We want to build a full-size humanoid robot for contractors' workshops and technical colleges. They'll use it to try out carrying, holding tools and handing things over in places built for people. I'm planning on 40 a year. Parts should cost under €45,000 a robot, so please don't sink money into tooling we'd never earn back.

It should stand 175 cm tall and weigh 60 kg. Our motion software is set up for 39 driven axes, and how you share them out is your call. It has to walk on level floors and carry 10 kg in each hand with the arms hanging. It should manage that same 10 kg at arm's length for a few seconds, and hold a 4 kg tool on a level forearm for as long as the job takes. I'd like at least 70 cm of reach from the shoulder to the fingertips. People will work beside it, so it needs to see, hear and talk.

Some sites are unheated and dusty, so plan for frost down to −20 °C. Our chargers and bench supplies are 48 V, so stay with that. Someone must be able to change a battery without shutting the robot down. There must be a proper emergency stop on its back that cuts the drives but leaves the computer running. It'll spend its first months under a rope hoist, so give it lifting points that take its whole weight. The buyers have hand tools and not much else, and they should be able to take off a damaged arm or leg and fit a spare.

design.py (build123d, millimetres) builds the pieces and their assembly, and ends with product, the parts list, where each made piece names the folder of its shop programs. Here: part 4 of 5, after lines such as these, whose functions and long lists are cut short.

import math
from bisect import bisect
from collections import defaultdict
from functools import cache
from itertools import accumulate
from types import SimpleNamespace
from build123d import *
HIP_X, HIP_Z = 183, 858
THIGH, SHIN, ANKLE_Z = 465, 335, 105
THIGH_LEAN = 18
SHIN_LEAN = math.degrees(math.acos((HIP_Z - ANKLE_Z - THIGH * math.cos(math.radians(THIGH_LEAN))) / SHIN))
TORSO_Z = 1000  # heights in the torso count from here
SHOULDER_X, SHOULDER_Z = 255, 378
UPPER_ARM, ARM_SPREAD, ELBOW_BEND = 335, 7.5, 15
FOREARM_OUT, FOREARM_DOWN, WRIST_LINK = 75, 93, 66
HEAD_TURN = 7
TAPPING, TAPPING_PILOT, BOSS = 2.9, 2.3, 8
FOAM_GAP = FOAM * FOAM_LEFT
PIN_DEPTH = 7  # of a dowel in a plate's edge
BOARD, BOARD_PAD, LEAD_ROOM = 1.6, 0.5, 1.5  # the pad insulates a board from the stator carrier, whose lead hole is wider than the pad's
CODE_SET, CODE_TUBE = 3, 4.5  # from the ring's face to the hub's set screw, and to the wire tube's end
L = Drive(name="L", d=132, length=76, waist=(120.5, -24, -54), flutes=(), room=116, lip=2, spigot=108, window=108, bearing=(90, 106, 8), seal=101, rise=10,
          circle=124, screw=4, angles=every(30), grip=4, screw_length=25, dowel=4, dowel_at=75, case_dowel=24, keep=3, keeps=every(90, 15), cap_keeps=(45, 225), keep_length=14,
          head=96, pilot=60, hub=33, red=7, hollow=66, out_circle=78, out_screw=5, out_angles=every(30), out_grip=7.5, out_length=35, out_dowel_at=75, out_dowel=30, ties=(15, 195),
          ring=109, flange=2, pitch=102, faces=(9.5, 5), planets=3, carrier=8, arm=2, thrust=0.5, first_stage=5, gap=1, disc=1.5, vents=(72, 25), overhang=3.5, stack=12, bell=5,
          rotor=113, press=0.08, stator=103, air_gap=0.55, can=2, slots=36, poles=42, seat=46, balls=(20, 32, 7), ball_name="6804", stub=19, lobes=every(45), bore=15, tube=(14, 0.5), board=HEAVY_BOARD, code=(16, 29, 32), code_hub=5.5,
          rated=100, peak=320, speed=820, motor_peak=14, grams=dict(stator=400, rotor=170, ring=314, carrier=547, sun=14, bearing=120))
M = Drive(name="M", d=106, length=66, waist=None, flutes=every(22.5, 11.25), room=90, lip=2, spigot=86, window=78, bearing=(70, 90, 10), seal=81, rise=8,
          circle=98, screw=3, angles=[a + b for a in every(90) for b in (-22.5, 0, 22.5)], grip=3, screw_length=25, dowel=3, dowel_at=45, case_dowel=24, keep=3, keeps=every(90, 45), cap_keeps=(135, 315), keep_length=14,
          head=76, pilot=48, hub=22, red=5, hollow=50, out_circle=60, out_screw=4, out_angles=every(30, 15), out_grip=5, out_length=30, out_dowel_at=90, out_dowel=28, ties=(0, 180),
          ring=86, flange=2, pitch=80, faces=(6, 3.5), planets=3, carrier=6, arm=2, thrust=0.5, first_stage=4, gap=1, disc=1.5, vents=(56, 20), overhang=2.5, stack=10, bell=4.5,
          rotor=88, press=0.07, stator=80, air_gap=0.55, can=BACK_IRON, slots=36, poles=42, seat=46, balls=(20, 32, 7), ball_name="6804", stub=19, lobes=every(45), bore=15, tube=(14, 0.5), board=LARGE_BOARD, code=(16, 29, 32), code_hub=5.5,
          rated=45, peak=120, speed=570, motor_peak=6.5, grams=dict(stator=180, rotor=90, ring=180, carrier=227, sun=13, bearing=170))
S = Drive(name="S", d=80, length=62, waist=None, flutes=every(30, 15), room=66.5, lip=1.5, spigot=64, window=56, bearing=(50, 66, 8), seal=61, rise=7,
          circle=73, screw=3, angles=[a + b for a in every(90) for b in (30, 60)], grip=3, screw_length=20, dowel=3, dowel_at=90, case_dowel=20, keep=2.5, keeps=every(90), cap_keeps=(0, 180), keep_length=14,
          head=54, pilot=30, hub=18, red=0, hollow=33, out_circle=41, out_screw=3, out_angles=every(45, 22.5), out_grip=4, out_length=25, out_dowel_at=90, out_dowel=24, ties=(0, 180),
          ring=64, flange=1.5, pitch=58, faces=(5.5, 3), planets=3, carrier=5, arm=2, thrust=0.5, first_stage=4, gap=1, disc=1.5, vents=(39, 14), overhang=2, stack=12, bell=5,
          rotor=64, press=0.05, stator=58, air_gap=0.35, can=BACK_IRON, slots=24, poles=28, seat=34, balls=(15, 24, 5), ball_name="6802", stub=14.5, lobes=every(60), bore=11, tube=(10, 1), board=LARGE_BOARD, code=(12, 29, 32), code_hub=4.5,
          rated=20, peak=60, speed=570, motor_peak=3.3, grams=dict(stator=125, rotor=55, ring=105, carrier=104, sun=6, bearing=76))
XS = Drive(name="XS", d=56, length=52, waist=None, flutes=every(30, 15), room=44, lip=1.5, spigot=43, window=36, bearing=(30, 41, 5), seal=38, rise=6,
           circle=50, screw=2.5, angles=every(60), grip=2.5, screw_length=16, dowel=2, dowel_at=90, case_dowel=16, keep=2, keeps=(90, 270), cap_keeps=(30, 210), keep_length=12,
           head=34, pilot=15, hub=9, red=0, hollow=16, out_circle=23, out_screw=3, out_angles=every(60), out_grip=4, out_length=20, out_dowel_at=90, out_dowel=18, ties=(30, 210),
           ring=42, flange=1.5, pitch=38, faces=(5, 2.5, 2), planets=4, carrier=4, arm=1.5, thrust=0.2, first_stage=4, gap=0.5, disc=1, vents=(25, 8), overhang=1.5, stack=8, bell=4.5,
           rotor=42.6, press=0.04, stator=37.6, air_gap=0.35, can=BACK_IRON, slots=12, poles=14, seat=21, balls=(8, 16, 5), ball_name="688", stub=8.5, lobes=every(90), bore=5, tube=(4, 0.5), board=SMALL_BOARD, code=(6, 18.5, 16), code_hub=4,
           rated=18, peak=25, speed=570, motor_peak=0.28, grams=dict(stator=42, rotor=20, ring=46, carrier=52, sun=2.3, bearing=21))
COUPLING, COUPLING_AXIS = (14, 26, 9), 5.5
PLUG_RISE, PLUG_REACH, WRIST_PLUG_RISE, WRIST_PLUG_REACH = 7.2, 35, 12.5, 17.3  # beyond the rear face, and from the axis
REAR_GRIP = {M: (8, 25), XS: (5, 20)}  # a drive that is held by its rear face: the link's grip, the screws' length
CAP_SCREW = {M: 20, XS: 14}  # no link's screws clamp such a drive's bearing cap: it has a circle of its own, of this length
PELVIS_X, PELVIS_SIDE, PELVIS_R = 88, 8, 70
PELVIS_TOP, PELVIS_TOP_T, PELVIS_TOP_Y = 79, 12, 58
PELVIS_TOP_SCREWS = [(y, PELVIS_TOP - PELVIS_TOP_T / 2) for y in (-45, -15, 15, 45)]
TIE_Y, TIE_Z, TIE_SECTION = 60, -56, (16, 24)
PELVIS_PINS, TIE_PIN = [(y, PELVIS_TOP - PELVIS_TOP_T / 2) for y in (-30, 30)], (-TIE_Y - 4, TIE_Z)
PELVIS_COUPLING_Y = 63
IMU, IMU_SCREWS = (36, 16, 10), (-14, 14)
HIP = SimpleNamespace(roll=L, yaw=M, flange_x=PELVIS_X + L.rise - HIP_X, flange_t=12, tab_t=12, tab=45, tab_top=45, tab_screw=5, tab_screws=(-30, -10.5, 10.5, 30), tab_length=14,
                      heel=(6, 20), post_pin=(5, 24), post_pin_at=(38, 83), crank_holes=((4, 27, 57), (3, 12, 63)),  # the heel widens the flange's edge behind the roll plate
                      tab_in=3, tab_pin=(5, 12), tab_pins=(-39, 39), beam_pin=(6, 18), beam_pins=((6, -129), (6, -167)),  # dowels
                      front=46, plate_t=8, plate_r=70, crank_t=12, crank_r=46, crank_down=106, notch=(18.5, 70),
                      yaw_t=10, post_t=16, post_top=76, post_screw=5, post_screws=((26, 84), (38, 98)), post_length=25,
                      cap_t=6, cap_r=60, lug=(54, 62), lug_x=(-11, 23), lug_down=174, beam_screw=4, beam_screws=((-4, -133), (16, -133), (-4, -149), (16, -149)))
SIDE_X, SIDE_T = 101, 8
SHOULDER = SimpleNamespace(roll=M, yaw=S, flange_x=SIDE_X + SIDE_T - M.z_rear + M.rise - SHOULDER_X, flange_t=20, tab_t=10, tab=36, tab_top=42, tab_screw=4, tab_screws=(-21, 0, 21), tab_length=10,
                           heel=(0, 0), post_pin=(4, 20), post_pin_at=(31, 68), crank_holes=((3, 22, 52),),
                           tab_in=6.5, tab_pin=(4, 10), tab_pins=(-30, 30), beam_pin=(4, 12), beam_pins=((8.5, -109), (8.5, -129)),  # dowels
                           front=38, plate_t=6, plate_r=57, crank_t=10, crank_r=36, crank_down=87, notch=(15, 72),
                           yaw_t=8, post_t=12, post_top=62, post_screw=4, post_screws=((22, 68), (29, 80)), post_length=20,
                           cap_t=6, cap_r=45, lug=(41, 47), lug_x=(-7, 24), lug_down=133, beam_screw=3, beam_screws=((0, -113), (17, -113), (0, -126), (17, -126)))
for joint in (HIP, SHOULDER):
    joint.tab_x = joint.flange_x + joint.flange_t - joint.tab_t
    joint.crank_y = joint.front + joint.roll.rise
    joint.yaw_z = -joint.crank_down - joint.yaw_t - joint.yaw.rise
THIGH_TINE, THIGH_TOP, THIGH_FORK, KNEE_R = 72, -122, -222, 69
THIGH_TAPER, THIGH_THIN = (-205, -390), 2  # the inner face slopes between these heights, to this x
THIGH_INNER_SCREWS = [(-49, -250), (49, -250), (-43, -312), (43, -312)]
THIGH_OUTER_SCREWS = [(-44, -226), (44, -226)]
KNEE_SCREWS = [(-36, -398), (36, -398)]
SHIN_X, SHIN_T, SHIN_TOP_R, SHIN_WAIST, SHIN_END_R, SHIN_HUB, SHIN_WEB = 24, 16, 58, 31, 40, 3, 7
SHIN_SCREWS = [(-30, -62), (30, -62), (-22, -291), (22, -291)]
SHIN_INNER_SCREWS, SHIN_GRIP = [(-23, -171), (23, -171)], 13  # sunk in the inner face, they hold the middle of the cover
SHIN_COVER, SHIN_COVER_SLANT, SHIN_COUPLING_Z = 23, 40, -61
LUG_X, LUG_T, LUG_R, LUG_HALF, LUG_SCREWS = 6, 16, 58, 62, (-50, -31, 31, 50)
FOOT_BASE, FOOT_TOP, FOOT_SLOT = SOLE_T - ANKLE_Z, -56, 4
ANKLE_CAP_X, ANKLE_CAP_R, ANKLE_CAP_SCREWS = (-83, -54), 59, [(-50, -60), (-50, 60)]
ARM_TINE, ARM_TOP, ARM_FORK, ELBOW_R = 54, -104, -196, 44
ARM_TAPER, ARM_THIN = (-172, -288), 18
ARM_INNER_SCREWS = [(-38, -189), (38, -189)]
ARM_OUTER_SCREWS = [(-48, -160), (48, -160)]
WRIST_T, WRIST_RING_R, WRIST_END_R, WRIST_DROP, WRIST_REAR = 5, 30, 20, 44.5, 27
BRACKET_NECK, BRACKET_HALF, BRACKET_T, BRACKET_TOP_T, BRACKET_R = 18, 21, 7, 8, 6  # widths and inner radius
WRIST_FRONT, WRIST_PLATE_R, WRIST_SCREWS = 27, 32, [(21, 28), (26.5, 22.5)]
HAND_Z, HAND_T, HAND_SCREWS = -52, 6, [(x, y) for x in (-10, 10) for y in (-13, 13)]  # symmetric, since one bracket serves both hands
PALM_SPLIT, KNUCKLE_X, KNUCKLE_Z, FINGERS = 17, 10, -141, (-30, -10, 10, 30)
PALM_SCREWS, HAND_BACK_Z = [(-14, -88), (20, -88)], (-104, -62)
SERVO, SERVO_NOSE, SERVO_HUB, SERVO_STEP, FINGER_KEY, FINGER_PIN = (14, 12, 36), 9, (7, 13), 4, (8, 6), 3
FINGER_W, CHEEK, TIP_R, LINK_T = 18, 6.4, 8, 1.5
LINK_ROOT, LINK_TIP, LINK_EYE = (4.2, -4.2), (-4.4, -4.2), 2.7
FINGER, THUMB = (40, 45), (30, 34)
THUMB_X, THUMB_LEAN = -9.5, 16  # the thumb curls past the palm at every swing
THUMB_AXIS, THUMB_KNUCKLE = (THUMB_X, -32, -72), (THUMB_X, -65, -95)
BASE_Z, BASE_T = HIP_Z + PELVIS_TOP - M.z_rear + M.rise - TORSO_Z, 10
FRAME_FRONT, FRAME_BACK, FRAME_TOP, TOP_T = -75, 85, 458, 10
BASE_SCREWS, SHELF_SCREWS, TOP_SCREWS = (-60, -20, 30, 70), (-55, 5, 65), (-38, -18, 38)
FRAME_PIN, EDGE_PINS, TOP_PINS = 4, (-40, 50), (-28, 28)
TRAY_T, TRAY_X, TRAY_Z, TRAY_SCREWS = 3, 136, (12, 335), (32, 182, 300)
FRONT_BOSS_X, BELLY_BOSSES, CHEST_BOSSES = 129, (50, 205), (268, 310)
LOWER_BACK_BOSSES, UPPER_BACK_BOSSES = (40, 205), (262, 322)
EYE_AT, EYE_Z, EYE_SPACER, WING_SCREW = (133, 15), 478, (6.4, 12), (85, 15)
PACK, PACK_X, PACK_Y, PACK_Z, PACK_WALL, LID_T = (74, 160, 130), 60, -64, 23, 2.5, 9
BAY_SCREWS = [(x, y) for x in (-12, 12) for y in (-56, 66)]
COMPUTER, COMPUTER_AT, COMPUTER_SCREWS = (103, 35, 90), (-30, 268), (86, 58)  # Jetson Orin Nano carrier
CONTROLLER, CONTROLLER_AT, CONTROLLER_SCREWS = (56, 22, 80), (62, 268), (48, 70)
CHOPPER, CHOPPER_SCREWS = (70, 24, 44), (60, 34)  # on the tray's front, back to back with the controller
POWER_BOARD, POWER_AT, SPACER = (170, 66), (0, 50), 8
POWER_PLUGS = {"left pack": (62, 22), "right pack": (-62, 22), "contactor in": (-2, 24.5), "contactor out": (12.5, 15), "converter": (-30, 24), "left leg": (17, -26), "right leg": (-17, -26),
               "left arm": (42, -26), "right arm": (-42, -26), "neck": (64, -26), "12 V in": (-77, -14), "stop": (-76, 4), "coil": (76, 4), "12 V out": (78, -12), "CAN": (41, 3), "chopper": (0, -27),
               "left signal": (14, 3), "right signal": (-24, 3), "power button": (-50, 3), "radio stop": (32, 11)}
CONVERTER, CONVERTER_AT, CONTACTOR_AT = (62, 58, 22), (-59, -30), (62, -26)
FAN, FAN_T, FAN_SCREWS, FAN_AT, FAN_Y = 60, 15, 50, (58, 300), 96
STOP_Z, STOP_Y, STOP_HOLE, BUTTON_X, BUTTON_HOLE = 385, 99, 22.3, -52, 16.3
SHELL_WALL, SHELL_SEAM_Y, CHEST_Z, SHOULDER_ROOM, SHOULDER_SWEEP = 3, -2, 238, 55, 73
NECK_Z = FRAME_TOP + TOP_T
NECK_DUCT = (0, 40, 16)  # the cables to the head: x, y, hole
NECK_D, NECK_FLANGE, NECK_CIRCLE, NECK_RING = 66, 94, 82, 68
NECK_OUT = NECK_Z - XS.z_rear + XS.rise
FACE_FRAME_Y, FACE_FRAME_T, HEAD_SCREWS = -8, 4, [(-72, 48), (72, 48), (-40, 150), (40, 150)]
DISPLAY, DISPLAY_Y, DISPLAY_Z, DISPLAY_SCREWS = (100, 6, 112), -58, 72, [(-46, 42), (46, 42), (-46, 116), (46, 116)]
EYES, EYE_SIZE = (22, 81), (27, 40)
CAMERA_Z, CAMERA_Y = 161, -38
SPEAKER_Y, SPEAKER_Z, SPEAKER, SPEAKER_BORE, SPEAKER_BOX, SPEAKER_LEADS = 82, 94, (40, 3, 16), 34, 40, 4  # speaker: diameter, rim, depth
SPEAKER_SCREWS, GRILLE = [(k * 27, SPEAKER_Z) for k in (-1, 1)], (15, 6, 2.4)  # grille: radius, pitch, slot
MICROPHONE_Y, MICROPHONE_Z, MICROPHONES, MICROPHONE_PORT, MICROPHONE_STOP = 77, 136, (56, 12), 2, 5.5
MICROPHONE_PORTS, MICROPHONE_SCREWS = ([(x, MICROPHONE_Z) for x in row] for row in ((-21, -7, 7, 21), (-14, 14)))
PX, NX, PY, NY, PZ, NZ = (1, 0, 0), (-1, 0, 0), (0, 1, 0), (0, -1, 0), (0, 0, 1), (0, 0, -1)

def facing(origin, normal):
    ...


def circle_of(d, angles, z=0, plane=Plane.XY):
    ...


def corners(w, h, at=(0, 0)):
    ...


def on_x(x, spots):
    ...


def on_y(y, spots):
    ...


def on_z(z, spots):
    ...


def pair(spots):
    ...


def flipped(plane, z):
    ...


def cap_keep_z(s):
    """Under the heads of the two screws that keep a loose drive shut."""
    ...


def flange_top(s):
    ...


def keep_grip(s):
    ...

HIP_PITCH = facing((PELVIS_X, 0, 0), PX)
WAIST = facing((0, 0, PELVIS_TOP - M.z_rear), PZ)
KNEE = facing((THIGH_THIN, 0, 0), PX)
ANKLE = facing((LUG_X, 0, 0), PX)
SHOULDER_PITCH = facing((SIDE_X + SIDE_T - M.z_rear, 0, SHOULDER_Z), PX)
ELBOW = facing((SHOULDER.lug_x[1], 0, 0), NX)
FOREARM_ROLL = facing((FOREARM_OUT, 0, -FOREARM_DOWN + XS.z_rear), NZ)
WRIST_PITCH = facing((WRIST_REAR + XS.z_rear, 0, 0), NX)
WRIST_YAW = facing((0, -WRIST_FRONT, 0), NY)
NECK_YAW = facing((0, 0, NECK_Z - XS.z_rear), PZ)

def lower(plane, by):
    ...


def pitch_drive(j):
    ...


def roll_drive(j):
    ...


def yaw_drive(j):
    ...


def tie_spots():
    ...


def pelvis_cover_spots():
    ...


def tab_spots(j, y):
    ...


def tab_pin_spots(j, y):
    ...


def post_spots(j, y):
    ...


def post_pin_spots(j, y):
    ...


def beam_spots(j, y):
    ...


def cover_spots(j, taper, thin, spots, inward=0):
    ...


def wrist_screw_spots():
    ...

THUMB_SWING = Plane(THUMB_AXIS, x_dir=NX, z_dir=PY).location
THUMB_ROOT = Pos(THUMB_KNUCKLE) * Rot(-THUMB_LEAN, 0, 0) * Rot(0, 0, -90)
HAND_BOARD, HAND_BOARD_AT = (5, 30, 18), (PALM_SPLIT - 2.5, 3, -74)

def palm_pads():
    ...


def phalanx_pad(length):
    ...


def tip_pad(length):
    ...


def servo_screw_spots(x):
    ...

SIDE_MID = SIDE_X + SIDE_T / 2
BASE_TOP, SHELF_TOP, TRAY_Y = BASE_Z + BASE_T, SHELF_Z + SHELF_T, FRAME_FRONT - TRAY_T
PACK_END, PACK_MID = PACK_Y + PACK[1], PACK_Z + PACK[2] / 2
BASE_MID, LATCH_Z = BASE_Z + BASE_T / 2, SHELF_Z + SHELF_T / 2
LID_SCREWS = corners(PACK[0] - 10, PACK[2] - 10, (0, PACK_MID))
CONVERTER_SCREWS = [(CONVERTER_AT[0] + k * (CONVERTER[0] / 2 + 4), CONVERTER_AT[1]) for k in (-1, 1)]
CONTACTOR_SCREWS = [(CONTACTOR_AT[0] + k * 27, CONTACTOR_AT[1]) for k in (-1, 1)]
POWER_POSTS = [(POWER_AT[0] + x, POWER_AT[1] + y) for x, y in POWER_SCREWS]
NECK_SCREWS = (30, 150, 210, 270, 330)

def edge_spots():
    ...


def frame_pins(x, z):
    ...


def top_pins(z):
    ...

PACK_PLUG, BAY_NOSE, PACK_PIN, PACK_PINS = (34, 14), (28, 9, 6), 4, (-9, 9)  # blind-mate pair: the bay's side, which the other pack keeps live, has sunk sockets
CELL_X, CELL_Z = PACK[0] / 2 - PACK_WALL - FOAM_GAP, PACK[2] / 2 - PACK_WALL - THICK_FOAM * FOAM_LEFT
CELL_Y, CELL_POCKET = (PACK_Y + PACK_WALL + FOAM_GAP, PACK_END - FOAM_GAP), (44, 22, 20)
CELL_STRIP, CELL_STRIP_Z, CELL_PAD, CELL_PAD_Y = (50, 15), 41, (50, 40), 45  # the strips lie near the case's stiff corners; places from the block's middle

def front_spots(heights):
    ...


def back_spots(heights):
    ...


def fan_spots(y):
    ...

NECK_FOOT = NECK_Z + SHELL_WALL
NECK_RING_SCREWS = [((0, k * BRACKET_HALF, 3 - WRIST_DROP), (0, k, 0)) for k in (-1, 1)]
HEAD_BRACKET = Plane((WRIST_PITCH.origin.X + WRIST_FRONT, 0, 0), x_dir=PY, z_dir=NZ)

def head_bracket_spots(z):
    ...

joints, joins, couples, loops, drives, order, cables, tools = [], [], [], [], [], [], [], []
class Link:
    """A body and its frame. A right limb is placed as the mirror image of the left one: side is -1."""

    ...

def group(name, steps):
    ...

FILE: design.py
def build_drive(s, joint, holder, plane, turner, by_rear=False):
    """One drive, with its case on the holder and its output on the turner; it is built aside as a group named after its joint."""
    case, spin = holder.unit(plane), holder.unit(plane, joint + " rotor")
    out = turner.unit(Plane((turner.frame.inverse() * holder.frame * plane.location).position, plane.x_dir, plane.z_dir))
    part = lambda name: f"{name} {s.name}"
    rotor_steps, motor, steps = [], [], []
    hub = spin.put(rotor_steps, part("Rotor hub"))
    magnets, sun = spin.put(rotor_steps, part("Rotor"), NZ, 30), spin.put(rotor_steps, part("Sun gear"), PZ, 10)
    bell = case.put(motor, part("Stator carrier"))
    for k in range(2):
        at = Pos(0, 0, s.z_balls + k * s.balls[2])
        outer, inner = case.add(f"Bearing {s.ball_name} outer", at), spin.add(f"Bearing {s.ball_name} inner", at)
        case.step(motor, [outer, inner], PZ, 18)
        joins.extend([[outer, bell, "glue"], [inner, hub, "press"]])
    coils = case.put(motor, part("Stator"), PZ, 20)
    case.take(motor, group(joint + " rotor set", rotor_steps), PZ, 30)
    rotor_ring = spin.put(motor, part("Rotor encoder ring"), NZ, 8)
    cap = case.put(steps, part("Bearing cap"))
    outer, inner = case.add(part("Cross roller outer")), out.add(part("Cross roller inner"))
    case.step(steps, [outer, inner], NZ, 16)
    seal = case.put(steps, part("Lip seal"), PZ, 6)
    flange = out.put(steps, part("Output flange"), PZ, 16)
    joins.append([*out.each(steps, f"Dowel {s.dowel}x{s.out_dowel}", circle_of(s.out_circle, [s.out_dowel_at], s.rise + s.dowel + 1 - s.out_dowel), PZ, s.out_dowel), flange, "press"])
    annulus, carrier = case.add(part("Ring gear")), out.add(part("Planet carrier"))
    case.step(steps, [annulus, carrier], NZ, 10)
    out.screws(steps, s.keep, s.keep_length, circle_of(s.out_circle, s.ties, s.z_tie), PZ, s.rise - s.z_tie)
    case.put(steps, part("Housing"), NZ, 30)
    joins.append([*case.each(steps, f"Dowel {s.dowel}x{s.case_dowel}", circle_of(s.circle, [s.dowel_at], s.dowel + 1 - s.case_dowel), PZ, s.case_dowel), cap, "press"])
    case.screws(steps, s.keep, s.keep_length, circle_of(s.circle, s.cap_keeps, cap_keep_z(s)), PZ, -cap_keep_z(s))
    if by_rear:
        case.screws(steps, s.screw, CAP_SCREW[s], circle_of(s.circle, s.angles), PZ)
    case.take(steps, group(joint + " motor", motor), NZ, 40)
    if s is not XS:  # its trunk loops outside
        joins.append([out.put(steps, f"Front bush {s.tube[0]}", PZ, 6, Pos(0, 0, flange_top(s))), flange, "glue"])
    tube = out.put(steps, part("Wire tube"), NZ, s.length + 20)  # its glue sets with the rear cover on, which centres its far end
    joins.append([case.put(steps, s.board.name + " pad", NZ, 10, Pos(0, 0, s.z_board)), bell, "glue"])
    board = case.add(s.board.name, Pos(0, 0, s.z_board) * Rot(180, 0, 0))
    case.step(steps, [board], NZ, 10)
    socket_places = [Pos(0, k * s.board.socket, s.z_board - BOARD) * Rot(180, 0, 90 + 90 * k) for k in (-1, 1)]
    sockets = [case.add(s.board.kind.name + " socket", at) for at in socket_places]
    case.step(steps, sockets, NZ, 10)
    case.screws(steps, s.board.screw, 6 if s is not XS else 5, circle_of(s.board.circle, s.board.angles, s.z_board - BOARD), NZ)
    code_steps, cover_steps = [], []
    code_hub_ = out.put(code_steps, f"Encoder hub {s.tube[0]}", at=Pos(0, 0, s.z_code))
    output_ring = out.put(code_steps, part("Output encoder ring"), PZ, 4)
    out.take(steps, group(joint + " encoder", code_steps), NZ, 10)  # a feeler gauge sets its gap
    out.each(steps, "Set screw M2x3", [(-s.tube[0] / 2 - 3, 0, s.z_code - CODE_SET)], NX, 5)  # it carries no load, and is only snugged on the thin tube
    cover = case.put(cover_steps, part("Rear cover"))
    joins.append([case.put(cover_steps, f"Rear bush {s.tube[0]}", PZ, 12, Pos(0, 0, -s.length)), cover, "press"])
    case.take(steps, group(joint + " cover", cover_steps), NZ, 14)
    case.screws(steps, s.keep, s.keep_length, circle_of(s.circle, s.keeps, s.z_board - keep_grip(s)), NZ)
    plugs = [case.add(s.board.kind.name + " plug", at) for at in socket_places]
    case.step(steps, plugs, NZ, 10)
    joins.extend([a, b, "press"] for a, b in zip(plugs, sockets))  # a plug holds by the grip of its contacts
    if s.red:
        joins.append([out.put(steps, part("Centre ring"), PZ, 10), flange, "glue"])
    joins.extend([[magnets, hub, "press"], [sun, hub, "press"], [coils, bell, "glue"], [rotor_ring, hub, "glue"], [inner, flange, "press"], [seal, cap, "press"],
                  [tube, flange, "glue"], [output_ring, code_hub_, "glue"], *([socket, board, "solder"] for socket in sockets)])
    joint_axis = next(j for j in joints if j["name"] == joint)
    sense = round(Vector(joint_axis["axis"]).dot(Vector(case.way(PZ)))) * (1 if joint_axis["on"] == holder.body else -1)
    case.hinge(joint + " rotor", spin.body, (0, 0, 0), PZ)
    couples.append({"follows": joint + " rotor", "drive": joint, "ratio": sense * s.ratio, "between": [sun, carrier], "unit": True})
    drives.append({"joint": joint, "by": [coils, magnets], "rated": s.rated, "peak": s.peak, "speed": s.speed, "brake": False})
    wire(s.board.lead_hole - 1.5, [case.spot((s.board.lead, 0, z), NZ) for z in (s.z_bell + s.gap, s.z_board)], "red rubber")  # three phases and the thermistor
    return group(joint + " drive", steps)


def bolt_case(steps, link, s, plane):
    link.screws(steps, s.screw, s.screw_length, circle_of(s.circle, s.angles, s.grip, plane), tuple(plane.z_dir))


def bolt_output(steps, link, s, plane):
    link.screws(steps, s.out_screw, s.out_length, circle_of(s.out_circle, s.out_angles, s.rise + s.out_grip, plane), tuple(plane.z_dir))


def bolt_rear(steps, link, s, plane):
    grip, length = REAR_GRIP[s]
    link.screws(steps, s.screw, length, circle_of(s.circle, s.angles, s.z_rear - grip, plane), tuple(-plane.z_dir))


def press_pins(steps, link, into, d, spots, axis):
    """Dowels in a plate's edge; the spots lie on the edge."""
    pins = link.each(steps, f"Dowel {d}x12", [Vector(p) - Vector(axis) * PIN_DEPTH for p in spots], axis, 10)
    joins.extend([pin, into, "press"] for pin in pins)


def wire(d, through, finish="black rubber"):
    cables.append({"d": d, "finish": finish, "through": through})


def axis(parent, name, at, way, span, body, frame=None):
    """A driven hinge on the parent link, and the link that it moves."""
    child = parent.moved(frame or Location(), body)
    parent.hinge(parent.prefix + name, child.body, at, way, span)
    return child


def root_coupling(j):
    """Where a limb's trunk is parted: on the inner face of one post."""
    k, z = (1, -88) if j is HIP else (-1, -79.5)
    return Plane((k * j.notch[0], COUPLING[1] / 2 - j.crank_y, z), x_dir=PZ, z_dir=(-k, 0, 0))


PELVIS_COUPLING = Plane((0, -PELVIS_COUPLING_Y, TIE_Z + TIE_SECTION[1] / 2), x_dir=PY, z_dir=PZ)
SHIN_COUPLING = Plane((SHIN_X + SHIN_T, 0, SHIN_COUPLING_Z), x_dir=PY, z_dir=PX)


def build_root(j, word, base, pitch, roll, limb, beam, tine, end_drive, end_plane, end_joint, end_link):
    """Hip or shoulder down to the end of its beam. Gives the steps that fit it, the steps of the limb's own group, and its yaw flange."""
    p, yaw = limb.prefix, yaw_drive(j)
    angle, fork_steps = [], []
    flange = pitch.put(angle, f"{word} flange", flip="z")
    if j is SHOULDER:
        joins.append([pitch.put(angle, "Cord grip", PX, 12, Pos(j.tab_x + 4, 0, -j.tab)), flange, "glue"])
    joins.extend([pin, flange, "press"] for pin in pitch.each(angle, "Dowel {}x{}".format(*j.tab_pin), tab_pin_spots(j, PIN_DEPTH - j.front), NY, 10))
    pitch.put(angle, f"{word} roll plate", NY, 20, flip="z")
    pitch.screws(angle, j.tab_screw, j.tab_length, tab_spots(j, -j.front - j.roll.grip), NY)
    steps = [{"put": ["@" + group(f"{p}{word.lower()} angle", angle)], "from": pitch.way(PX), "travel": 20}]
    bolt_output(steps, pitch, j.roll, pitch_drive(j))
    pitch.take(steps, build_drive(j.roll, f"{p}{word.lower()} roll", pitch, roll_drive(j), roll), PY, 110)
    bolt_case(steps, pitch, j.roll, roll_drive(j))
    roll.put(steps, f"{word} crank", NY, 20, flip="x")
    bolt_output(steps, roll, j.roll, roll_drive(j))
    limb.take(fork_steps, build_drive(j.yaw, f"{p}{word.lower()} yaw", limb, yaw, roll))
    cap = limb.put(fork_steps, f"{word} yaw cap", PZ, 60)
    bolt_case(fork_steps, limb, j.yaw, yaw)
    posts = roll.put(fork_steps, f"{word} yaw flange", PZ, 20, flip="x")
    bolt_output(fork_steps, roll, j.yaw, yaw)
    joins.append([roll.put(fork_steps, "Trunk coupling", PZ, 40, root_coupling(j)), posts, "glue"])
    limb.put(fork_steps, beam, NZ, 80)
    # the dowels slip through the tine, and are pressed into the lug
    for k in (-1, 1):
        pins = limb.each(fork_steps, "Dowel {}x{}".format(*j.beam_pin), on_y(k * (tine - j.beam_pin[1]), j.beam_pins), (0, k, 0), 20)
        joins.extend([pin, cap, "press"] for pin in pins)
        limb.screws(fork_steps, j.beam_screw, 14 if j is HIP else 10, beam_spots(j, k * (j.lug[1] + (6 if j is HIP else 4))), (0, k, 0))
    limb.take(fork_steps, build_drive(end_drive, p + end_joint, limb, end_plane, end_link), tuple(-end_plane.z_dir), 30)
    bolt_case(fork_steps, limb, end_drive, end_plane)
    return steps, fork_steps, posts


def hang_limb(steps, roll, j, limb, posts):
    """Two dowels take the roll torque; they can be driven through to change the limb."""
    roll.take(steps, limb, NZ, 50 if j is HIP else 40)
    d, length = j.post_pin
    pins = roll.each(steps, f"Dowel {d}x{length}", post_pin_spots(j, length / 2 - j.crank_y), NY, length + 4)
    joins.extend([pin, posts, "press"] for pin in pins)
    roll.screws(steps, j.post_screw, j.post_length, post_spots(j, j.post_t - j.crank_y), PY)

def inner_cover(steps, link, piece, j, taper, thin, spots, length):
    link.put(steps, piece, NX, 95)
    link.screws(steps, TAPPING, length, [(round(x) + 5, y, z) for x, y, z in cover_spots(j, taper, thin, spots)], PX)


def build_leg(pelvis):
    p, knee_bend = pelvis.prefix, THIGH_LEAN + SHIN_LEAN
    hip = axis(pelvis, "hip pitch", (HIP_X, 0, 0), NX, (-30 - THIGH_LEAN, 110 - THIGH_LEAN), "hip", Pos(HIP_X, 0, 0) * Rot(-THIGH_LEAN, 0, 0))
    roll = axis(hip, "hip roll", (0, 0, 0), NY, (-20, 40), "hip crank")
    thigh = axis(roll, "hip yaw", (0, 0, HIP.yaw_z), PZ, (-40, 40), "thigh")
    shin = axis(thigh, "knee", (0, 0, -THIGH), PX, (-round(knee_bend), 130 - round(knee_bend)), "shin", Pos(0, 0, -THIGH) * Rot(knee_bend, 0, 0))
    foot = axis(shin, "ankle", (0, 0, -SHIN), PX, (round(SHIN_LEAN) - 45, round(SHIN_LEAN) + 45), "foot", Pos(0, 0, -SHIN) * Rot(-SHIN_LEAN, 0, 0))
    side_steps, foot_steps_ = [], []
    pelvis.take(side_steps, build_drive(L, p + "hip pitch", pelvis, HIP_PITCH, hip))
    pelvis.put(side_steps, "Pelvis side", PX, 30)
    bolt_case(side_steps, pelvis, L, HIP_PITCH)
    side = group(p + "pelvis side", side_steps)
    steps, leg, posts = build_root(HIP, "Hip", pelvis, hip, roll, thigh, "Thigh beam", THIGH_TINE, L, lower(KNEE, THIGH), "knee", shin)
    inner_cover(leg, thigh, "Thigh inner cover", HIP, THIGH_TAPER, THIGH_THIN, THIGH_INNER_SCREWS, 16)
    inner_cover(leg, thigh, "Knee cover", HIP, THIGH_TAPER, THIGH_THIN, KNEE_SCREWS, 16)
    thigh.put(leg, "Thigh outer cover", PX, 50)
    thigh.screws(leg, 3, 8, on_x(HIP.lug_x[1] + 3, THIGH_OUTER_SCREWS), PX)
    bone = shin.put(leg, "Shin", PX, 30)
    joins.append([shin.put(leg, "Trunk coupling", PX, 12, SHIN_COUPLING), bone, "glue"])
    bolt_output(leg, shin, L, KNEE)
    foot.take(foot_steps_, build_drive(M, p + "ankle", foot, ANKLE, shin))
    foot.put(foot_steps_, "Ankle lug", PX, 30)
    bolt_case(foot_steps_, foot, M, ANKLE)
    plate = foot.put(foot_steps_, "Left foot", NZ, 20)
    foot.screws(foot_steps_, 6, 30, [(LUG_X + LUG_T / 2, y, FOOT_TOP - FOOT_SLOT - 18) for y in LUG_SCREWS], NZ)
    joins.append([foot.put(foot_steps_, "Sole", NZ, 10, flip="x"), plate, "glue"])
    foot.put(foot_steps_, "Ankle cover", NX, 40)
    foot.screws(foot_steps_, 3, 10, on_z(FOOT_TOP + 3, ANKLE_CAP_SCREWS), PZ)
    foot.take(leg, group(p + "foot set", foot_steps_), NX, 30)
    bolt_output(leg, shin, M, lower(ANKLE, SHIN))
    shin.unit(Location()).put(leg, "Shin cover", PX, 30, Rot(-SHIN_COVER_SLANT, 0, 0))
    shin.screws(leg, 3, 8, on_x(SHIN_X + SHIN_T + 3, SHIN_SCREWS), PX)
    shin.screws(leg, TAPPING, 22, on_x(SHIN_X + SHIN_T - SHIN_GRIP, SHIN_INNER_SCREWS), NX, SHIN_T - SHIN_GRIP)
    hang_limb(steps, roll, HIP, group(p + "leg", leg), posts)
    return side, steps, SimpleNamespace(pelvis=pelvis, hip=hip, roll=roll, thigh=thigh, shin=shin, foot=foot)


def build_servo(joint, root, turner, steps, way=PZ):
    case, out = root.add("Finger servo"), Link(turner, root.frame).add("Finger servo output")
    root.step(steps, [case, out], way, 45)
    drives.append({"joint": joint, "by": [case, out], "rated": 0.4, "peak": 1, "speed": 170, "brake": True})  # no brake, but the worm locks itself
    return case, out


def key_fork(steps, link, fork, out):
    """A fork sits on a servo's output by a square key on one side and a pin on the other."""
    key = link.put(steps, "Finger key", NY, 12)
    pin, = link.each(steps, "Dowel 3x10", [(0, FINGER_W / 2 - 10, 0)], PY, 12)
    joins.extend(join for part in (key, pin) for join in ([part, fork, "glue"], [part, out, "press"]))


def stick_pad(steps, link, plane, on):
    joins.append([link.put(steps, "Grip pad", tuple(plane.z_dir), 5, flipped(plane, 0)), on, "glue"])


def build_digit(name, holder, at, word, lengths, span):
    """A finger or the thumb: the servo turns the first phalanx, and a crossed link curls the second."""
    root, steps, down = holder.unit(at), [], (0, 0, -lengths[0])
    first, link, second = Link(name + " root", root.frame), Link(name + " link", root.frame), Link(name + " tip", root.frame * Pos(down))
    a, b = Vector(LINK_ROOT[0], SERVO_STEP + 0.3, LINK_ROOT[1]), Vector(LINK_TIP[0], SERVO_STEP + 0.3, LINK_TIP[1] - lengths[0])
    root.hinge(name, first.body, (0, 0, 0), PY, span)
    first.hinge(name + " tip", second.body, down, PY, (span[0] - 5, span[1] + 5))
    root.hinge(name + " link", link.body, a, PY, (span[0] - 10, span[1] + 10))
    loops.append({"between": [link.body, second.body], "at": root.point(b), "axis": root.way(PY)})
    case, out = build_servo(name, root, first.body, steps)
    joins.append([*root.each(steps, "Dowel 3x8", [(a.X, SERVO_STEP - 6, a.Z)], PY, 10), case, "press"])
    link.put(steps, f"{word} link", PY, 5, Plane(a, b - a, PY))
    tip = second.put(steps, f"{word} tip", NX, 25)
    joins.append([*second.each(steps, "Dowel 3x12", [(LINK_TIP[0], SERVO_STEP - 10, LINK_TIP[1])], PY, 14), tip, "glue"])
    phalanx = first.put(steps, f"{word} phalanx", PX, 25)
    key_fork(steps, first, phalanx, out)
    joins.append([*first.each(steps, "Dowel 3x18", [(0, -FINGER_W / 2, -lengths[0])], PY, 20), phalanx, "glue"])
    stick_pad(steps, first, phalanx_pad(lengths[0]), phalanx)
    stick_pad(steps, second, tip_pad(lengths[1]), tip)
    return group(name + " set", steps), case


def build_hand(hand):
    p, steps, thumb_steps = hand.prefix, [], []
    palm = hand.put(steps, "Left palm")
    for word, y in zip(("index", "middle", "ring", "little"), FINGERS):
        digit, _ = build_digit(f"{p}{word} finger", hand, Pos(KNUCKLE_X, y, KNUCKLE_Z), "Finger", FINGER, (0, 90))
        hand.take(steps, digit, NZ, 30)
    hand.screws(steps, 3, 6, servo_screw_spots(PALM_SPLIT + 3), PX)
    for plane in palm_pads():
        stick_pad(steps, hand, plane, palm)
    base = axis(hand, "thumb swing", THUMB_AXIS, NZ, (0, 90), "thumb base")
    swing_case, out = build_servo(p + "thumb swing", hand.unit(THUMB_SWING, flip="x"), base.body, steps, NZ)
    block_ = base.put(thumb_steps, "Left thumb base")
    digit, thumb_case = build_digit(p + "thumb", base, THUMB_ROOT, "Thumb", THUMB, (0, 90))
    base.moved(THUMB_ROOT).take(thumb_steps, digit, NZ, 30)
    base.take(steps, group(p + "thumb group", thumb_steps), NY, 30)
    key_fork(steps, base.unit(THUMB_SWING, flip="x"), block_, out)
    board = hand.put(steps, "Hand controller", PX, 10, Pos(HAND_BOARD_AT))
    hand.put(steps, "Left hand back", PX, 12)
    hand.screws(steps, TAPPING, 9.5, on_x(PALM_SPLIT + 3, PALM_SCREWS), PX)
    hand.put(steps, "Hand bracket", PZ, 20, flip="x")
    hand.screws(steps, TAPPING, 16, on_z(HAND_Z + HAND_T, HAND_SCREWS), PZ)
    joins.extend([[swing_case, palm, "glue"], [thumb_case, block_, "glue"], [board, palm, "glue"]])
    tools.append({"on": palm, "at": hand.point((-20, 0, -110)), "payload_kg": 10})
    return group(p + "hand set", steps), base


def build_pitch_set(name, link, turner):
    """A pitch drive on its roll bracket. The bracket goes on first, since the drive hides its screws."""
    steps = [{"put": [link.add("Roll bracket")], "from": link.way(NZ), "travel": 15}]
    bolt_output(steps, link, XS, facing((0, 0, WRIST_DROP + XS.rise), NZ))
    link.take(steps, build_drive(XS, name, link, WRIST_PITCH, turner, by_rear=True), NX, 70)
    bolt_rear(steps, link, XS, WRIST_PITCH)
    return steps


def build_arm(torso):
    p = torso.prefix
    pitch = axis(torso, "shoulder pitch", (SHOULDER_X, 0, SHOULDER_Z), NX, (-60, 170), "shoulder", Pos(SHOULDER_X, 0, SHOULDER_Z))
    roll = axis(pitch, "shoulder roll", (0, 0, 0), NY, (-10 - ARM_SPREAD, 150 - ARM_SPREAD), "shoulder crank", Rot(0, -ARM_SPREAD, 0))
    arm = axis(roll, "shoulder yaw", (0, 0, SHOULDER.yaw_z), PZ, (-90, 90), "upper arm")
    fore = axis(arm, "elbow", (0, 0, -UPPER_ARM), NX, (-ELBOW_BEND, 130 - ELBOW_BEND), "forearm", Pos(0, 0, -UPPER_ARM) * Rot(-ELBOW_BEND, 0, 0))
    wrist = axis(fore, "forearm roll", FOREARM_ROLL.origin, PZ, (-90, 90), "wrist", Pos(FOREARM_ROLL.origin - Vector(0, 0, XS.rise + WRIST_DROP)))
    yoke = axis(wrist, "wrist pitch", (0, 0, 0), NX, (-60, 60), "wrist yoke")
    hand = axis(yoke, "wrist yaw", (0, 0, -WRIST_LINK), NY, (-45, 45), "hand", Pos(0, 0, -WRIST_LINK))
    side_steps = []
    torso.take(side_steps, build_drive(M, p + "shoulder pitch", torso, SHOULDER_PITCH, pitch, by_rear=True))
    plate = torso.put(side_steps, "Torso side", NX, 20, flip="x")
    press_pins(side_steps, torso, plate, FRAME_PIN, top_pins(FRAME_TOP), PZ)
    bolt_rear(side_steps, torso, M, SHOULDER_PITCH)
    side = group(p + "torso side", side_steps)
    steps, limb, posts = build_root(SHOULDER, "Shoulder", torso, pitch, roll, arm, "Upper arm beam", ARM_TINE, S, lower(ELBOW, UPPER_ARM), "elbow", fore)
    inner_cover(limb, arm, "Arm inner cover", SHOULDER, ARM_TAPER, ARM_THIN, ARM_INNER_SCREWS, 13)
    arm.put(limb, "Arm outer cover", PX, 30)
    arm.screws(limb, 3, 8, on_x(SHOULDER.lug_x[1] + 3, ARM_OUTER_SCREWS), PX)
    lower_arm = []
    fore.take(lower_arm, build_drive(XS, p + "forearm roll", fore, FOREARM_ROLL, wrist, by_rear=True))
    fore.put(lower_arm, "Forearm plate", PZ, 20)
    bolt_rear(lower_arm, fore, XS, FOREARM_ROLL)
    lower_arm += build_pitch_set(p + "wrist pitch", wrist, yoke)
    yoke.put(lower_arm, "Left wrist bracket", NX, 70)
    bolt_output(lower_arm, yoke, XS, WRIST_PITCH)
    yoke.take(lower_arm, build_drive(XS, p + "wrist yaw", yoke, lower(WRIST_YAW, WRIST_LINK), hand), PY, 70)
    bolt_case(lower_arm, yoke, XS, lower(WRIST_YAW, WRIST_LINK))
    yoke.screws(lower_arm, 2.5, 6, wrist_screw_spots(), NY)
    hand_set, thumb = build_hand(hand)
    hand.take(lower_arm, hand_set, NY, 90)
    bolt_output(lower_arm, hand, XS, WRIST_YAW)
    fore.take(limb, group(p + "forearm set", lower_arm), NX, 12)
    bolt_output(limb, fore, S, ELBOW)
    hang_limb(steps, roll, SHOULDER, group(p + "arm", limb), posts)
    return side, steps, SimpleNamespace(torso=torso, pitch=pitch, roll=roll, arm=arm, fore=fore, wrist=wrist, yoke=yoke, hand=hand, thumb=thumb)


def build_head(torso):
    turn = axis(torso, "neck yaw", (0, 0, NECK_OUT), PZ, (-80 - HEAD_TURN, 80 - HEAD_TURN), "neck", Pos(0, 0, NECK_OUT + WRIST_DROP) * Rot(0, 0, HEAD_TURN))
    head = axis(turn, "neck pitch", (0, 0, 0), PX, (-25, 20), "head")
    top, face, rear = [], [], []
    torso.take(top, build_drive(XS, "neck yaw", torso, NECK_YAW, turn, by_rear=True))
    torso.put(top, "Torso top", NZ, 20)
    bolt_rear(top, torso, XS, NECK_YAW)
    steps = [{"put": [turn.add("Neck ring")], "from": list(PZ), "travel": 20}, *build_pitch_set("neck pitch", turn.moved(Rot(180, 0, 0)), head)]
    for spot, way in NECK_RING_SCREWS:
        turn.screws(steps, 2.5, 14, [Vector(spot) + Vector(way) * (NECK_RING / 2 - 3 - BRACKET_HALF)], way)
    y = FACE_FRAME_Y
    frame = head.put(face, "Head frame")
    head.put(face, "Hand bracket", NZ, 20, HEAD_BRACKET)
    head.screws(face, TAPPING, 16, head_bracket_spots(-HAND_Z - HAND_T), NZ)
    display = head.put(face, "Display", NY, 20)
    head.screws(face, 3, 8, on_y(DISPLAY_Y + DISPLAY[1] + 3, DISPLAY_SCREWS), PY, 50)
    for k in (-1, 1):
        joins.append([head.put(face, "Eye light", NY, 20, Pos(k * EYES[0], DISPLAY_Y, EYES[1])), display, "glue"])
    joins.append([head.put(face, "Camera", NY, 25, Pos(0, CAMERA_Y, CAMERA_Z)), frame, "glue"])
    head.take(steps, group("head frame set", face), NX, 15)
    bolt_output(steps, head, XS, WRIST_PITCH)
    mask = head.put(steps, "Face shell", NY, 100)
    joins.append([head.put(steps, "Face window", NY, 30), mask, "glue"])
    skull = head.put(rear, "Skull")
    speaker, microphones = facing((0, SPEAKER_Y, SPEAKER_Z), NY), facing((0, MICROPHONE_Y, MICROPHONE_Z), NY)
    for gasket, piece, seat in (("Speaker gasket", "Speaker", speaker), ("Microphone gasket", "Microphones", microphones)):
        joins.append([head.put(rear, gasket, NY, 90, seat), skull, "glue"])
        head.put(rear, piece, NY, 90, seat.offset(FOAM_GAP))
    head.screws(rear, TAPPING, 9.5, on_y(MICROPHONE_Y - FOAM_GAP - BOARD, MICROPHONE_SCREWS), NY)
    head.put(rear, "Speaker box", NY, 90, speaker)
    head.screws(rear, TAPPING, 9.5, on_y(SPEAKER_Y - 3, SPEAKER_SCREWS), NY)
    head.take(steps, group("skull set", rear), PY, 100)
    head.screws(steps, TAPPING, 16, on_y(y + 3, HEAD_SCREWS), PY)
    return group("torso top set", top), steps, SimpleNamespace(turn=turn, head=head)


def build_pack(torso, x):
    pack, name, steps, padded = torso.moved(Pos(x, 0, 0)), f"{'left' if x > 0 else 'right'} pack", [], []
    cells, middle = pack.put(padded, "Cell block"), sum(CELL_Y) / 2
    for k, end in zip((-1, 1), CELL_Y):
        for piece, way, spots in (("Cell strip", (k, 0, 0), on_x(k * CELL_X, corners(2 * CELL_PAD_Y, 2 * CELL_STRIP_Z, (middle, PACK_MID)))),
                                  ("Cell strip", (0, k, 0), [(0, end, PACK_MID + i * CELL_STRIP_Z) for i in (-1, 1)]),
                                  ("Cell pad", (0, 0, k), [(0, middle + i * CELL_PAD_Y, PACK_MID + k * CELL_Z) for i in (-1, 1)])):
            pads = [pack.add(piece, facing(spot, way)) for spot in spots]
            pack.step(padded, pads, way, 5)
            joins.extend([foam, cells, "glue"] for foam in pads)
    case = pack.put(steps, "Pack case")
    joins.append([pack.put(steps, "Pack plug", PY, 165), case, "glue"])  # it hangs on the block's short leads, and both go in together
    pack.take(steps, group(name + " cells", padded), PY, 160)
    pack.put(steps, "Pack lid", PY, 20)
    pack.screws(steps, TAPPING, 13, on_y(PACK_END + 3, LID_SCREWS), PY)
    for dx, finish in zip(PACK_PINS, ("black rubber", "red rubber")):
        wire(5, [pack.spot((dx, y, PACK_MID), PY) for y in (PACK_Y + PACK_WALL + BAY_NOSE[2], CELL_Y[0] + CELL_POCKET[2])], finish)
    return group(name, steps)


def build_robot():
    steps, sides = [], ((1, "left "), (-1, "right "))
    pelvis = Link("pelvis", Pos(0, 0, HIP_Z))
    bridge = pelvis.put(steps, "Pelvis top")
    for k, _ in sides:
        press_pins(steps, pelvis, bridge, 5, on_x(k * PELVIS_X, PELVIS_PINS), (k, 0, 0))
    torso = axis(pelvis, "waist", WAIST.origin, PZ, (-90, 90), "torso", Pos(0, 0, TORSO_Z - HIP_Z))
    legs = [build_leg(Link("pelvis", pelvis.frame, *side)) for side in sides]
    arms = [build_arm(Link("torso", torso.frame, *side)) for side in sides]
    top, head_steps, head = build_head(torso)
    pelvis.take(steps, build_drive(M, "waist", pelvis, WAIST, torso, by_rear=True), PZ, 20)
    bolt_rear(steps, pelvis, M, WAIST)
    for side, _, leg in legs:  # the tie bars are plugged on the first side, and the second goes on all dowels
        leg.pelvis.take(steps, side, PX, 90)
        leg.pelvis.screws(steps, 5, 16, on_x(PELVIS_X + 4, PELVIS_TOP_SCREWS), PX)
        for word, turn in (("front", 0), ("rear", 180)) if leg.pelvis.side > 0 else ():
            half, tie = pelvis.moved(Rot(0, 0, turn)), []
            bar = half.put(tie, "Tie bar")
            for k, _ in sides:
                press_pins(tie, half, bar, 3, on_x(k * PELVIS_X, [TIE_PIN]), (k, 0, 0))
            joins.append([half.put(tie, "Trunk coupling", PZ, 12, PELVIS_COUPLING), bar, "glue"])
            pelvis.take(steps, group(word + " tie", tie), NX, 190)
        leg.pelvis.screws(steps, 4, 16, on_x(PELVIS_X + 4, tie_spots()), PX)
    under = TIE_Z - TIE_SECTION[1] / 2
    pelvis.put(steps, "IMU", NZ, 15, Pos(0, -TIE_Y, under))
    pelvis.screws(steps, 3, 10, [(x, -TIE_Y, under - 4) for x in IMU_SCREWS], NZ)
    for turn in (0, 180):
        half = pelvis.moved(Rot(0, 0, turn))
        half.put(steps, "Pelvis cover", NY, 90)
        half.screws(steps, 3, 8, [(x, y - 3, z) for x, y, z in pelvis_cover_spots()], NY)

    base, shelf_steps = torso.put(steps, "Torso base", PZ, 20), []
    shelf = torso.put(shelf_steps, "Shelf")
    for k, _ in sides:
        press_pins(steps, torso, base, FRAME_PIN, frame_pins(k * SIDE_X, BASE_MID), (k, 0, 0))
        press_pins(shelf_steps, torso, shelf, FRAME_PIN, frame_pins(k * SIDE_X, LATCH_Z), (k, 0, 0))
    bolt_output(steps, torso, M, facing((0, 0, BASE_Z - M.rise), PZ))
    bay = torso.put(steps, "Battery bay", PZ, 20)
    torso.screws(steps, 3, 10, on_z(PACK_Z, BAY_SCREWS), PZ)
    for x in (-PACK_X, PACK_X):
        joins.append([torso.put(steps, "Bay socket", NY, 15, Pos(x, 0, 0)), bay, "glue"])
    for side, _, arm in arms:
        arm.torso.take(steps, side, PX, 20)
        arm.torso.screws(steps, 4, 16, on_x(SIDE_X + SIDE_T, edge_spots()[0]), PX)
        if arm.torso.side > 0:
            torso.take(steps, group("shelf set", shelf_steps), NX, 210)
        arm.torso.screws(steps, 4, 16, on_x(SIDE_X + SIDE_T, edge_spots()[1]), PX)
    torso.each(steps, "Spacer", on_z(SHELF_TOP, POWER_POSTS), PZ, 10)
    torso.put(steps, "Power board", PZ, 20, Pos(*POWER_AT, SHELF_TOP + SPACER))
    torso.screws(steps, 3, 16, on_z(SHELF_TOP + SPACER + BOARD, POWER_POSTS), PZ)
    for piece, at, spots in (("Converter", CONVERTER_AT, CONVERTER_SCREWS), ("Contactor", CONTACTOR_AT, CONTACTOR_SCREWS)):
        torso.put(steps, piece, PZ, 20, Pos(*at, SHELF_TOP))
        torso.screws(steps, 3, 10, on_z(SHELF_TOP + 3, spots), PZ)
    tray = []
    torso.put(tray, "Tray")
    torso.put(tray, "Brake chopper", NY, 20, Pos(CONTROLLER_AT[0], TRAY_Y, CONTROLLER_AT[1]) * Rot(0, 0, 180))
    torso.screws(tray, 3, 8, on_y(FRAME_FRONT, corners(*CHOPPER_SCREWS, CONTROLLER_AT)), PY)
    for piece, (x, z), pattern in (("Computer", COMPUTER_AT, COMPUTER_SCREWS), ("Motion controller", CONTROLLER_AT, CONTROLLER_SCREWS)):
        torso.put(tray, piece, PY, 20, Pos(x, FRAME_FRONT, z))
        torso.screws(tray, 3, 8, on_y(TRAY_Y, corners(*pattern, (x, z))), NY)
    torso.take(steps, group("tray set", tray), NY, 50)
    torso.screws(steps, 3, 10, on_y(TRAY_Y, pair([(SIDE_MID, z) for z in TRAY_SCREWS])), NY)
    torso.take(steps, top, PZ, 20)
    torso.screws(steps, 4, 16, pair([(SIDE_MID, y, FRAME_TOP + 6) for y in TOP_SCREWS]), PZ)
    for piece, heights in (("Belly", BELLY_BOSSES), ("Chest", CHEST_BOSSES)):
        torso.put(steps, piece, NY, 100)
        torso.screws(steps, TAPPING, 13, [(x, FRAME_FRONT, z) for x, _, z in front_spots(heights)], PY)
    back = []
    torso.put(back, "Upper back")
    for k in (-1, 1):
        torso.put(back, "Fan", NY, 20, facing((k * FAN_AT[0], FAN_Y, FAN_AT[1]), NY))
    torso.screws(back, TAPPING, 22, fan_spots(FAN_Y - FAN_T), NY)
    for button, x in (("Stop button", 0), ("Power button", BUTTON_X)):
        torso.put(back, button, PY, 45, facing((x, STOP_Y, STOP_Z), PY))
        torso.put(back, button + " nut", NY, 45, facing((x, STOP_Y - SHELL_WALL - 1, STOP_Z), PY))
    torso.put(steps, "Lower back", PY, 100)
    torso.take(steps, group("back set", back), PY, 100)
    torso.screws(steps, 3, 10, [(x, y + 3, z) for x, y, z in back_spots(LOWER_BACK_BOSSES + UPPER_BACK_BOSSES)], PY)
    torso.put(steps, "Collar", PZ, 100)
    for _, _, arm in arms:
        arm.torso.put(steps, "Left yoke", PZ, 80)
        arm.torso.screws(steps, 3, 10, [(*WING_SCREW, NECK_Z + 3)], PZ)
        arm.torso.put(steps, "Eye spacer", PZ, 25, Pos(*EYE_AT, NECK_Z))
        arm.torso.put(steps, "Lifting eye", PZ, 25, Pos(*EYE_AT, EYE_Z))
    torso.put(steps, "Neck sleeve", PZ, 60)
    torso.screws(steps, 3, 14, circle_of(NECK_CIRCLE, NECK_SCREWS, NECK_FOOT + 3), PZ)
    steps += head_steps
    for _, limb_steps, _ in legs + arms:
        steps += limb_steps
    for x in (-PACK_X, PACK_X):
        torso.take(steps, build_pack(torso, x), PY, 180)
        torso.each(steps, "Thumb screw", [(x, PACK_END + LID_T, LATCH_Z)], PY, 28)
    order.extend(steps)
    lay_cables(pelvis, torso, [leg[2] for leg in legs], [arm[2] for arm in arms], head)

# ================================================================ cables
def run(d, *stretches, finish="black rubber"):
    """A cable along straight lines with round corners. A stretch is a link and the corners that it carries."""
    marks = [(link.body, Vector(link.point(p))) for link, *points in stretches for p in points]
    ways = [(b[1] - a[1]).normalized() for a, b in zip(marks, marks[1:])]
    lengths = [(b[1] - a[1]).length for a, b in zip(marks, marks[1:])]
    slopes = [0, *(math.tan(math.radians(a.get_angle(b)) / 2) for a, b in zip(ways, ways[1:])), 0]
    radii = [0.995 * length / max(a + b, 1e-6) for length, a, b in zip(lengths, slopes, slopes[1:])]
    through = [(*marks[0], ways[0])]
    for k, (body, corner) in enumerate(marks[1:-1], 1):
        back = slopes[k] * min(radii[k - 1], radii[k], 3.1 * d if slopes[k] > 0.9 else 6 * d)
        through += [(body, corner - ways[k - 1] * back, ways[k - 1]), (body, corner + ways[k] * back, ways[k])]
    through.append((*marks[-1], ways[-1]))
    kept = [p for p, before in zip(through, [None, *through]) if not before or (p[1] - before[1]).length > 1.5]
    wire(d, [[body, [round(v, 2) for v in p], [round(v, 4) for v in way]] for body, p, way in kept], finish)


def twin(d, aside, *stretches):
    """Both leads of a small load, one on each side of the way. A servo's or fan's signal core is left out"""
    for k, finish in ((1, "red rubber"), (-1, "black rubber")):
        run(d, *((link, *(tuple(Vector(p) + Vector(aside) * k) for p in points)) for link, *points in stretches), finish=finish)


def coupling_ends(plane):
    """Both ends of a trunk coupling, the front or upper one first."""
    return sorted((tuple(plane.from_local_coords((0, k * COUPLING[1] / 2, COUPLING_AXIS))) for k in (-1, 1)), key=lambda p: p[1] - p[2])


def lay_leg(leg):
    """The trunk passes through every hollow shaft, and is plugged in and out at each drive's rear."""
    k, gap, rear = leg.pelvis.side, PELVIS_X - L.length - 4, L.length - HIP.front + 4
    yaw, knee, ankle, out = HIP.yaw_z - M.length - 4, THIGH_THIN - L.length - 4, LUG_X - M.length - 4, SHIN_X + SHIN_T + COUPLING_AXIS
    (front, back), (upper, under) = coupling_ends(root_coupling(HIP)), coupling_ends(SHIN_COUPLING)
    run(6, (leg.pelvis, (gap, 6.8 * k, -32), (4, 44 * k, -36), (-6, 44 * k, 3), (-6, 0, 0), (30, 0, 0)),
        (leg.hip, (-120, -3.2, 0), (-69.6, -3.2, 0), (-69.6, rear + 16, 0), (-34, rear + 16, 24), (-6.8, rear, 26)))
    run(6, (leg.hip, (0, rear + 3, -33), (0, rear + 24, -35), (0, rear + 24, 3), (0, 0, 0)),
        (leg.roll, (0, -40, 0), (0, -77, 0), (16, -75, -42), (front[0], -75, front[2]), front))
    run(6, (leg.roll, back, (0, 0, back[2]), (0, 0, -130)), (leg.thigh, (0, 3, -170), (0, 3, yaw - 23), (0, -34.5, yaw - 23), (0, -33, yaw - 3)))
    run(6, (leg.thigh, (-6.8, 24, yaw), (-42, 20, yaw), (-42, 8, -345), (knee, 0, -388), (knee, 0, PLUG_REACH - THIGH)))
    run(6, (leg.thigh, (knee, 6.8, -THIGH - 33), (knee, 42, -THIGH - 35), (knee, 42, 3 - THIGH), (knee, -3.2, -THIGH), (-30, -3.2, -THIGH)),
        (leg.shin, (0, 0, 0), (out, 0, 0), upper))
    run(6, (leg.shin, under, (out, 0, -SHIN), (0, 0, -SHIN)), (leg.foot, (-30, 0, 0), (ankle - 7, 0, 0), (ankle - 5, 41, -4), (ankle, 39, 35), (ankle, 6.8, 32)))


def lay_arm(arm):
    x, rear, yaw = SIDE_X + SIDE_T - 1.5 - PLUG_RISE, M.length - SHOULDER.front + 4, SHOULDER.yaw_z - S.length - 4
    k, (inlet, outlet) = arm.torso.side, coupling_ends(root_coupling(SHOULDER))
    elbow, top, side, back = SHOULDER.lug_x[1] + S.length + 4, -FOREARM_DOWN + 10, WRIST_REAR + 10, XS.length - WRIST_FRONT + 8
    run(6, (arm.torso, (x, 0, SHOULDER_Z + 33), (x - 21, 0, SHOULDER_Z + 35), (x - 21, 0, SHOULDER_Z - 3), (130, 0, SHOULDER_Z)),
        (arm.pitch, (-100, 0, 3.2), (-59.5, 0, 3.2), (-59.5, 0, -72), (-18, 30, -72), (0, rear + 6, -58), (0, rear, -PLUG_REACH)))
    run(5, (arm.pitch, (0, rear + 3, 31), (0, rear + 21, 32), (0, rear + 21, 0), (0, 0, 0)),
        (arm.roll, (0, -30, 0), (0, -64, 0), (-9, -62, -40), (inlet[0], -62, inlet[2]), inlet))
    run(5, (arm.roll, outlet, (0, 0, -78), (0, 0, -110)), (arm.arm, (0, k, -150), (0, k, yaw - 20), (0, -30.5 * k, yaw - 20), (0, -30 * k, yaw - 3)))
    run(5, (arm.arm, (6.8, 26 * k, yaw), (62, 26 * k, yaw), (88, 14 * k, -212), (66, 6 * k, -255), (elbow, 0, -280), (elbow, 0, PLUG_REACH - UPPER_ARM)))
    run(5, (arm.arm, (elbow + 3, 0, -UPPER_ARM - 31), (elbow + 22, 0, -UPPER_ARM - 32), (elbow + 22, 0, -UPPER_ARM), (50, 0, -UPPER_ARM)),
        (arm.fore, (30, 0, 0), (-14, 0, 0), (-20, -8, -48), (8, -28, -82), (48, -28, top), (FOREARM_OUT - 6.8, -12, top)))
    run(5, (arm.fore, (FOREARM_OUT, WRIST_PLUG_REACH, top), (FOREARM_OUT, 48, top), (FOREARM_OUT + 4, 62, -120)),
        (arm.wrist, (30, 62, 22), (side + 3, 38, 13), (side, 6.8, 12)))
    run(5, (arm.wrist, (side, 6.8, -12), (side + 2, 40, -12)), (arm.yoke, (34, 58, -40), (28, back + 3, -58), (6.8, back, -54)))
    run(4, (arm.yoke, (0, back + 4, -WRIST_LINK - 12), (0, 62, -WRIST_LINK - 14)), (arm.hand, (8, 72, -50), (PALM_SPLIT - 2, 52, -70), (PALM_SPLIT - 2, HAND_BOARD_AT[1] + HAND_BOARD[1] / 2, -70)))
    lead = PALM_SPLIT - 2
    for y in FINGERS:
        twin(1, (0.6, 0, 0), (arm.hand, (lead, 3 + y / 20, -83), (lead, 3 + y / 20, -98.5 + abs(y) / 20), (lead, y, -99.5), (lead, y, KNUCKLE_Z + SERVO[2])))
    twin(1, (0, 0, 0.6), (arm.hand, (PALM_SPLIT - HAND_BOARD[0], 5, -72), (THUMB_X + 4, 5, -72)))
    twin(1, (0.5, 0, 0.4), (arm.hand, (lead - 2, -12, -66), (lead - 2, -17, -66), (4, -20, -59), (THUMB_X, -32, -58)), (arm.thumb, (THUMB_X, -44, -56), (THUMB_X, -54, -53), (THUMB_X, -55, -60.5)))


def lay_cables(pelvis, torso, legs, arms, head):
    board = SHELF_TOP + SPACER + BOARD
    at = lambda name, up=0, dx=0: (POWER_AT[0] + POWER_PLUGS[name][0] + dx, POWER_AT[1] + POWER_PLUGS[name][1], board + up)
    out = lambda name, up=34, dx=0: (at(name, 0, dx), at(name, up, dx))
    waist, gap = PELVIS_TOP - 1.5 - PLUG_RISE, PELVIS_X - L.length - 4
    run(6, (torso, *out("left leg"), (6, -16, board + 34), (3.2, -8, 100), (3.2, 0, 40), (3.2, 0, 0)), (pelvis, (3.2, 0, 100), (3.2, 0, 72), (0, 2, 44), (0, -36, 44), (0, -33, waist)))
    # each hip pitch drive gets its tail on the bench; it is coupled on a tie bar, under the pelvis cover
    end, y, z = COUPLING[1] / 2, PELVIS_COUPLING_Y, PELVIS_COUPLING.origin.Z + COUPLING_AXIS
    bow = lambda k, side: [(k * end, side * y, z), (k * 34, side * y, z), (k * 30, side * 74, -4)]
    run(6, (torso, *out("right leg"), (-6, -16, board + 34), (-3.2, -8, 100), (-3.2, 0, 40), (-3.2, 0, 0)),
        (pelvis, (-3.2, 0, 100), (-3.2, 0, 72), (-gap, -4, 55), (-gap, -64, 55), (20, -73, 24), *reversed(bow(1, -1))))
    run(6, (pelvis, *bow(-1, -1), (-6, -70, 22), (-gap, -44, 40), (-gap, -6.8, 31)))
    run(6, (pelvis, (0, PLUG_REACH, waist), (0, 42, 56), (-4, 68, 50), *reversed(bow(-1, 1))))
    run(6, (pelvis, *bow(1, 1), (gap - 2, 70, 24), (gap, 6.8, 27)))
    run(3, (pelvis, (-gap, -6.8, 21), (-gap, -48, 21), (0, -46, -20), (0, -46, -73), (0, -TIE_Y + IMU[1] / 2, -73)))
    for leg, arm, word, k in zip(legs, arms, ("left", "right"), (1, -1)):
        lay_leg(leg)
        lay_arm(arm)
        x = SIDE_X + SIDE_T - 1.5 - PLUG_RISE
        run(6, (torso, *out(word + " arm", 60), (k * 66, 0, 300), (k * 66, 0, SHOULDER_Z - 30), (k * x, 0, SHOULDER_Z - 30)))
        for d, dx, plug_, finish in ((5, -9, " pack", "black rubber"), (5, 9, " pack", "red rubber"), (3, 0, " signal", "blue rubber")):
            way = on_x(k * PACK_X + dx, [(PACK_Y - 7, PACK_MID), (-92, PACK_MID), (-92, 203), (-46, 218), (-20, 232)])
            run(d, (torso, *way, *reversed(out(word + plug_, 54, 0.4 * dx))), finish=finish)
        run(6, (torso, *out("contactor out" if k > 0 else "contactor in", 70), (CONTACTOR_AT[0] + 9 * k, CONTACTOR_AT[1], board + 76), (CONTACTOR_AT[0] + 9 * k, CONTACTOR_AT[1], SHELF_TOP + 50)), finish="red rubber")
        twin(1.5, (0, 0, 1), (torso, (COMPUTER_AT[0] + 20 + 4 * k, FRAME_FRONT + 23, 302), (0, 20, 302), (k * 14, FAN_Y - 8, 302), (k * (FAN_AT[0] - FAN / 2), FAN_Y - 8, 302)))
    edge = CONVERTER_AT[1] + CONVERTER[1] / 2
    run(4, (torso, *out("converter", 28), (-36, 26, board + 28), (-42, 14, SHELF_TOP + 12), (-46, edge, SHELF_TOP + 10)), finish="red rubber")
    run(3, (torso, *out("12 V in", 20), (-76, 18, board + 20), (-76, 14, SHELF_TOP + 10), (-76, edge, SHELF_TOP + 10)))
    run(3, (torso, *out("coil", 24), (70, 10, board + 24), (CONTACTOR_AT[0], CONTACTOR_AT[1] + 20, board + 20)))
    run(3, (torso, *out("stop", 150), (-30, 30, STOP_Z), (0, 40, STOP_Z), (0, STOP_Y - 38, STOP_Z)))
    run(3, (torso, *out("power button", 150), (BUTTON_X, 44, STOP_Z), (BUTTON_X, STOP_Y - 26, STOP_Z)))
    run(5, (torso, (36, -92, CONTROLLER_AT[1] - CHOPPER[2] / 2), (36, -92, 200), (30, -40, 204), (4, -8, board + 44), *reversed(out("chopper", 44))), finish="red rubber")
    computer, controller = FRAME_FRONT + COMPUTER[1] - 12, FRAME_FRONT + CONTROLLER[1]
    run(4, (torso, *out("12 V out", 104), (76, -20, 282), (76, controller, 282)))
    run(4, (torso, (44, controller, 296), (44, -28, 296), (12, -28, 296), (12, computer, 296)))
    run(3, (torso, (50, controller, 270), (50, 0, 270), at("CAN", 40), at("CAN")), finish="blue rubber")
    run(3, (torso, (42, controller, 278), (42, -6, 278), *reversed(out("radio stop", 86))), finish="yellow rubber")
    under, (x, y, _) = NECK_Z + 1.5 - WRIST_PLUG_RISE, NECK_DUCT
    run(4, (torso, *out("neck", 120), (30, -12, 400), (0, -12, 425), (0, -12, under)))
    run(4, (torso, (0, 12, under), (0, 12, 440), (-2.5, y, 440), (-2.5, y, 500)), (head.turn, (6, 50, -36), (34, 44, -2), (WRIST_REAR + 10, 26, 12), (WRIST_REAR + 10, 6.8, 12)))
    run(4, (torso, (-10, computer, 306), (-10, 0, 306), (2.5, y, 410), (2.5, y, 500)), (head.head, (-6, 52, -34), (-4, 58, 10), (30, 34, 42), (30, -20, 42), (30, DISPLAY_Y + DISPLAY[1], 42)))
    run(1.5, (head.head, (31, DISPLAY_Y + DISPLAY[1], 47), (31, 24, 47), (22, 24, 80), (20, 22, 120), (0, 12, CAMERA_Z), (0, CAMERA_Y, CAMERA_Z)))
    # the leads to the skull have a loop, so that it can be lifted off and unplugged
    run(1.5, (head.head, (28.5, DISPLAY_Y + DISPLAY[1], 47), (28.5, 30, 47), (56, 40, 70), (56, 36, 116), (0, 40, MICROPHONE_Z), (0, MICROPHONE_Y - FOAM_GAP - BOARD, MICROPHONE_Z)))
    twin(1.5, (SPEAKER_LEADS, 0, 0), (head.head, (0, DISPLAY_Y + DISPLAY[1], SPEAKER_Z), (0, 2, SPEAKER_Z), (0, 4, 124), (0, 28, 124), (0, 30, SPEAKER_Z), (0, SPEAKER_Y - FOAM_GAP - SPEAKER[2], SPEAKER_Z)))
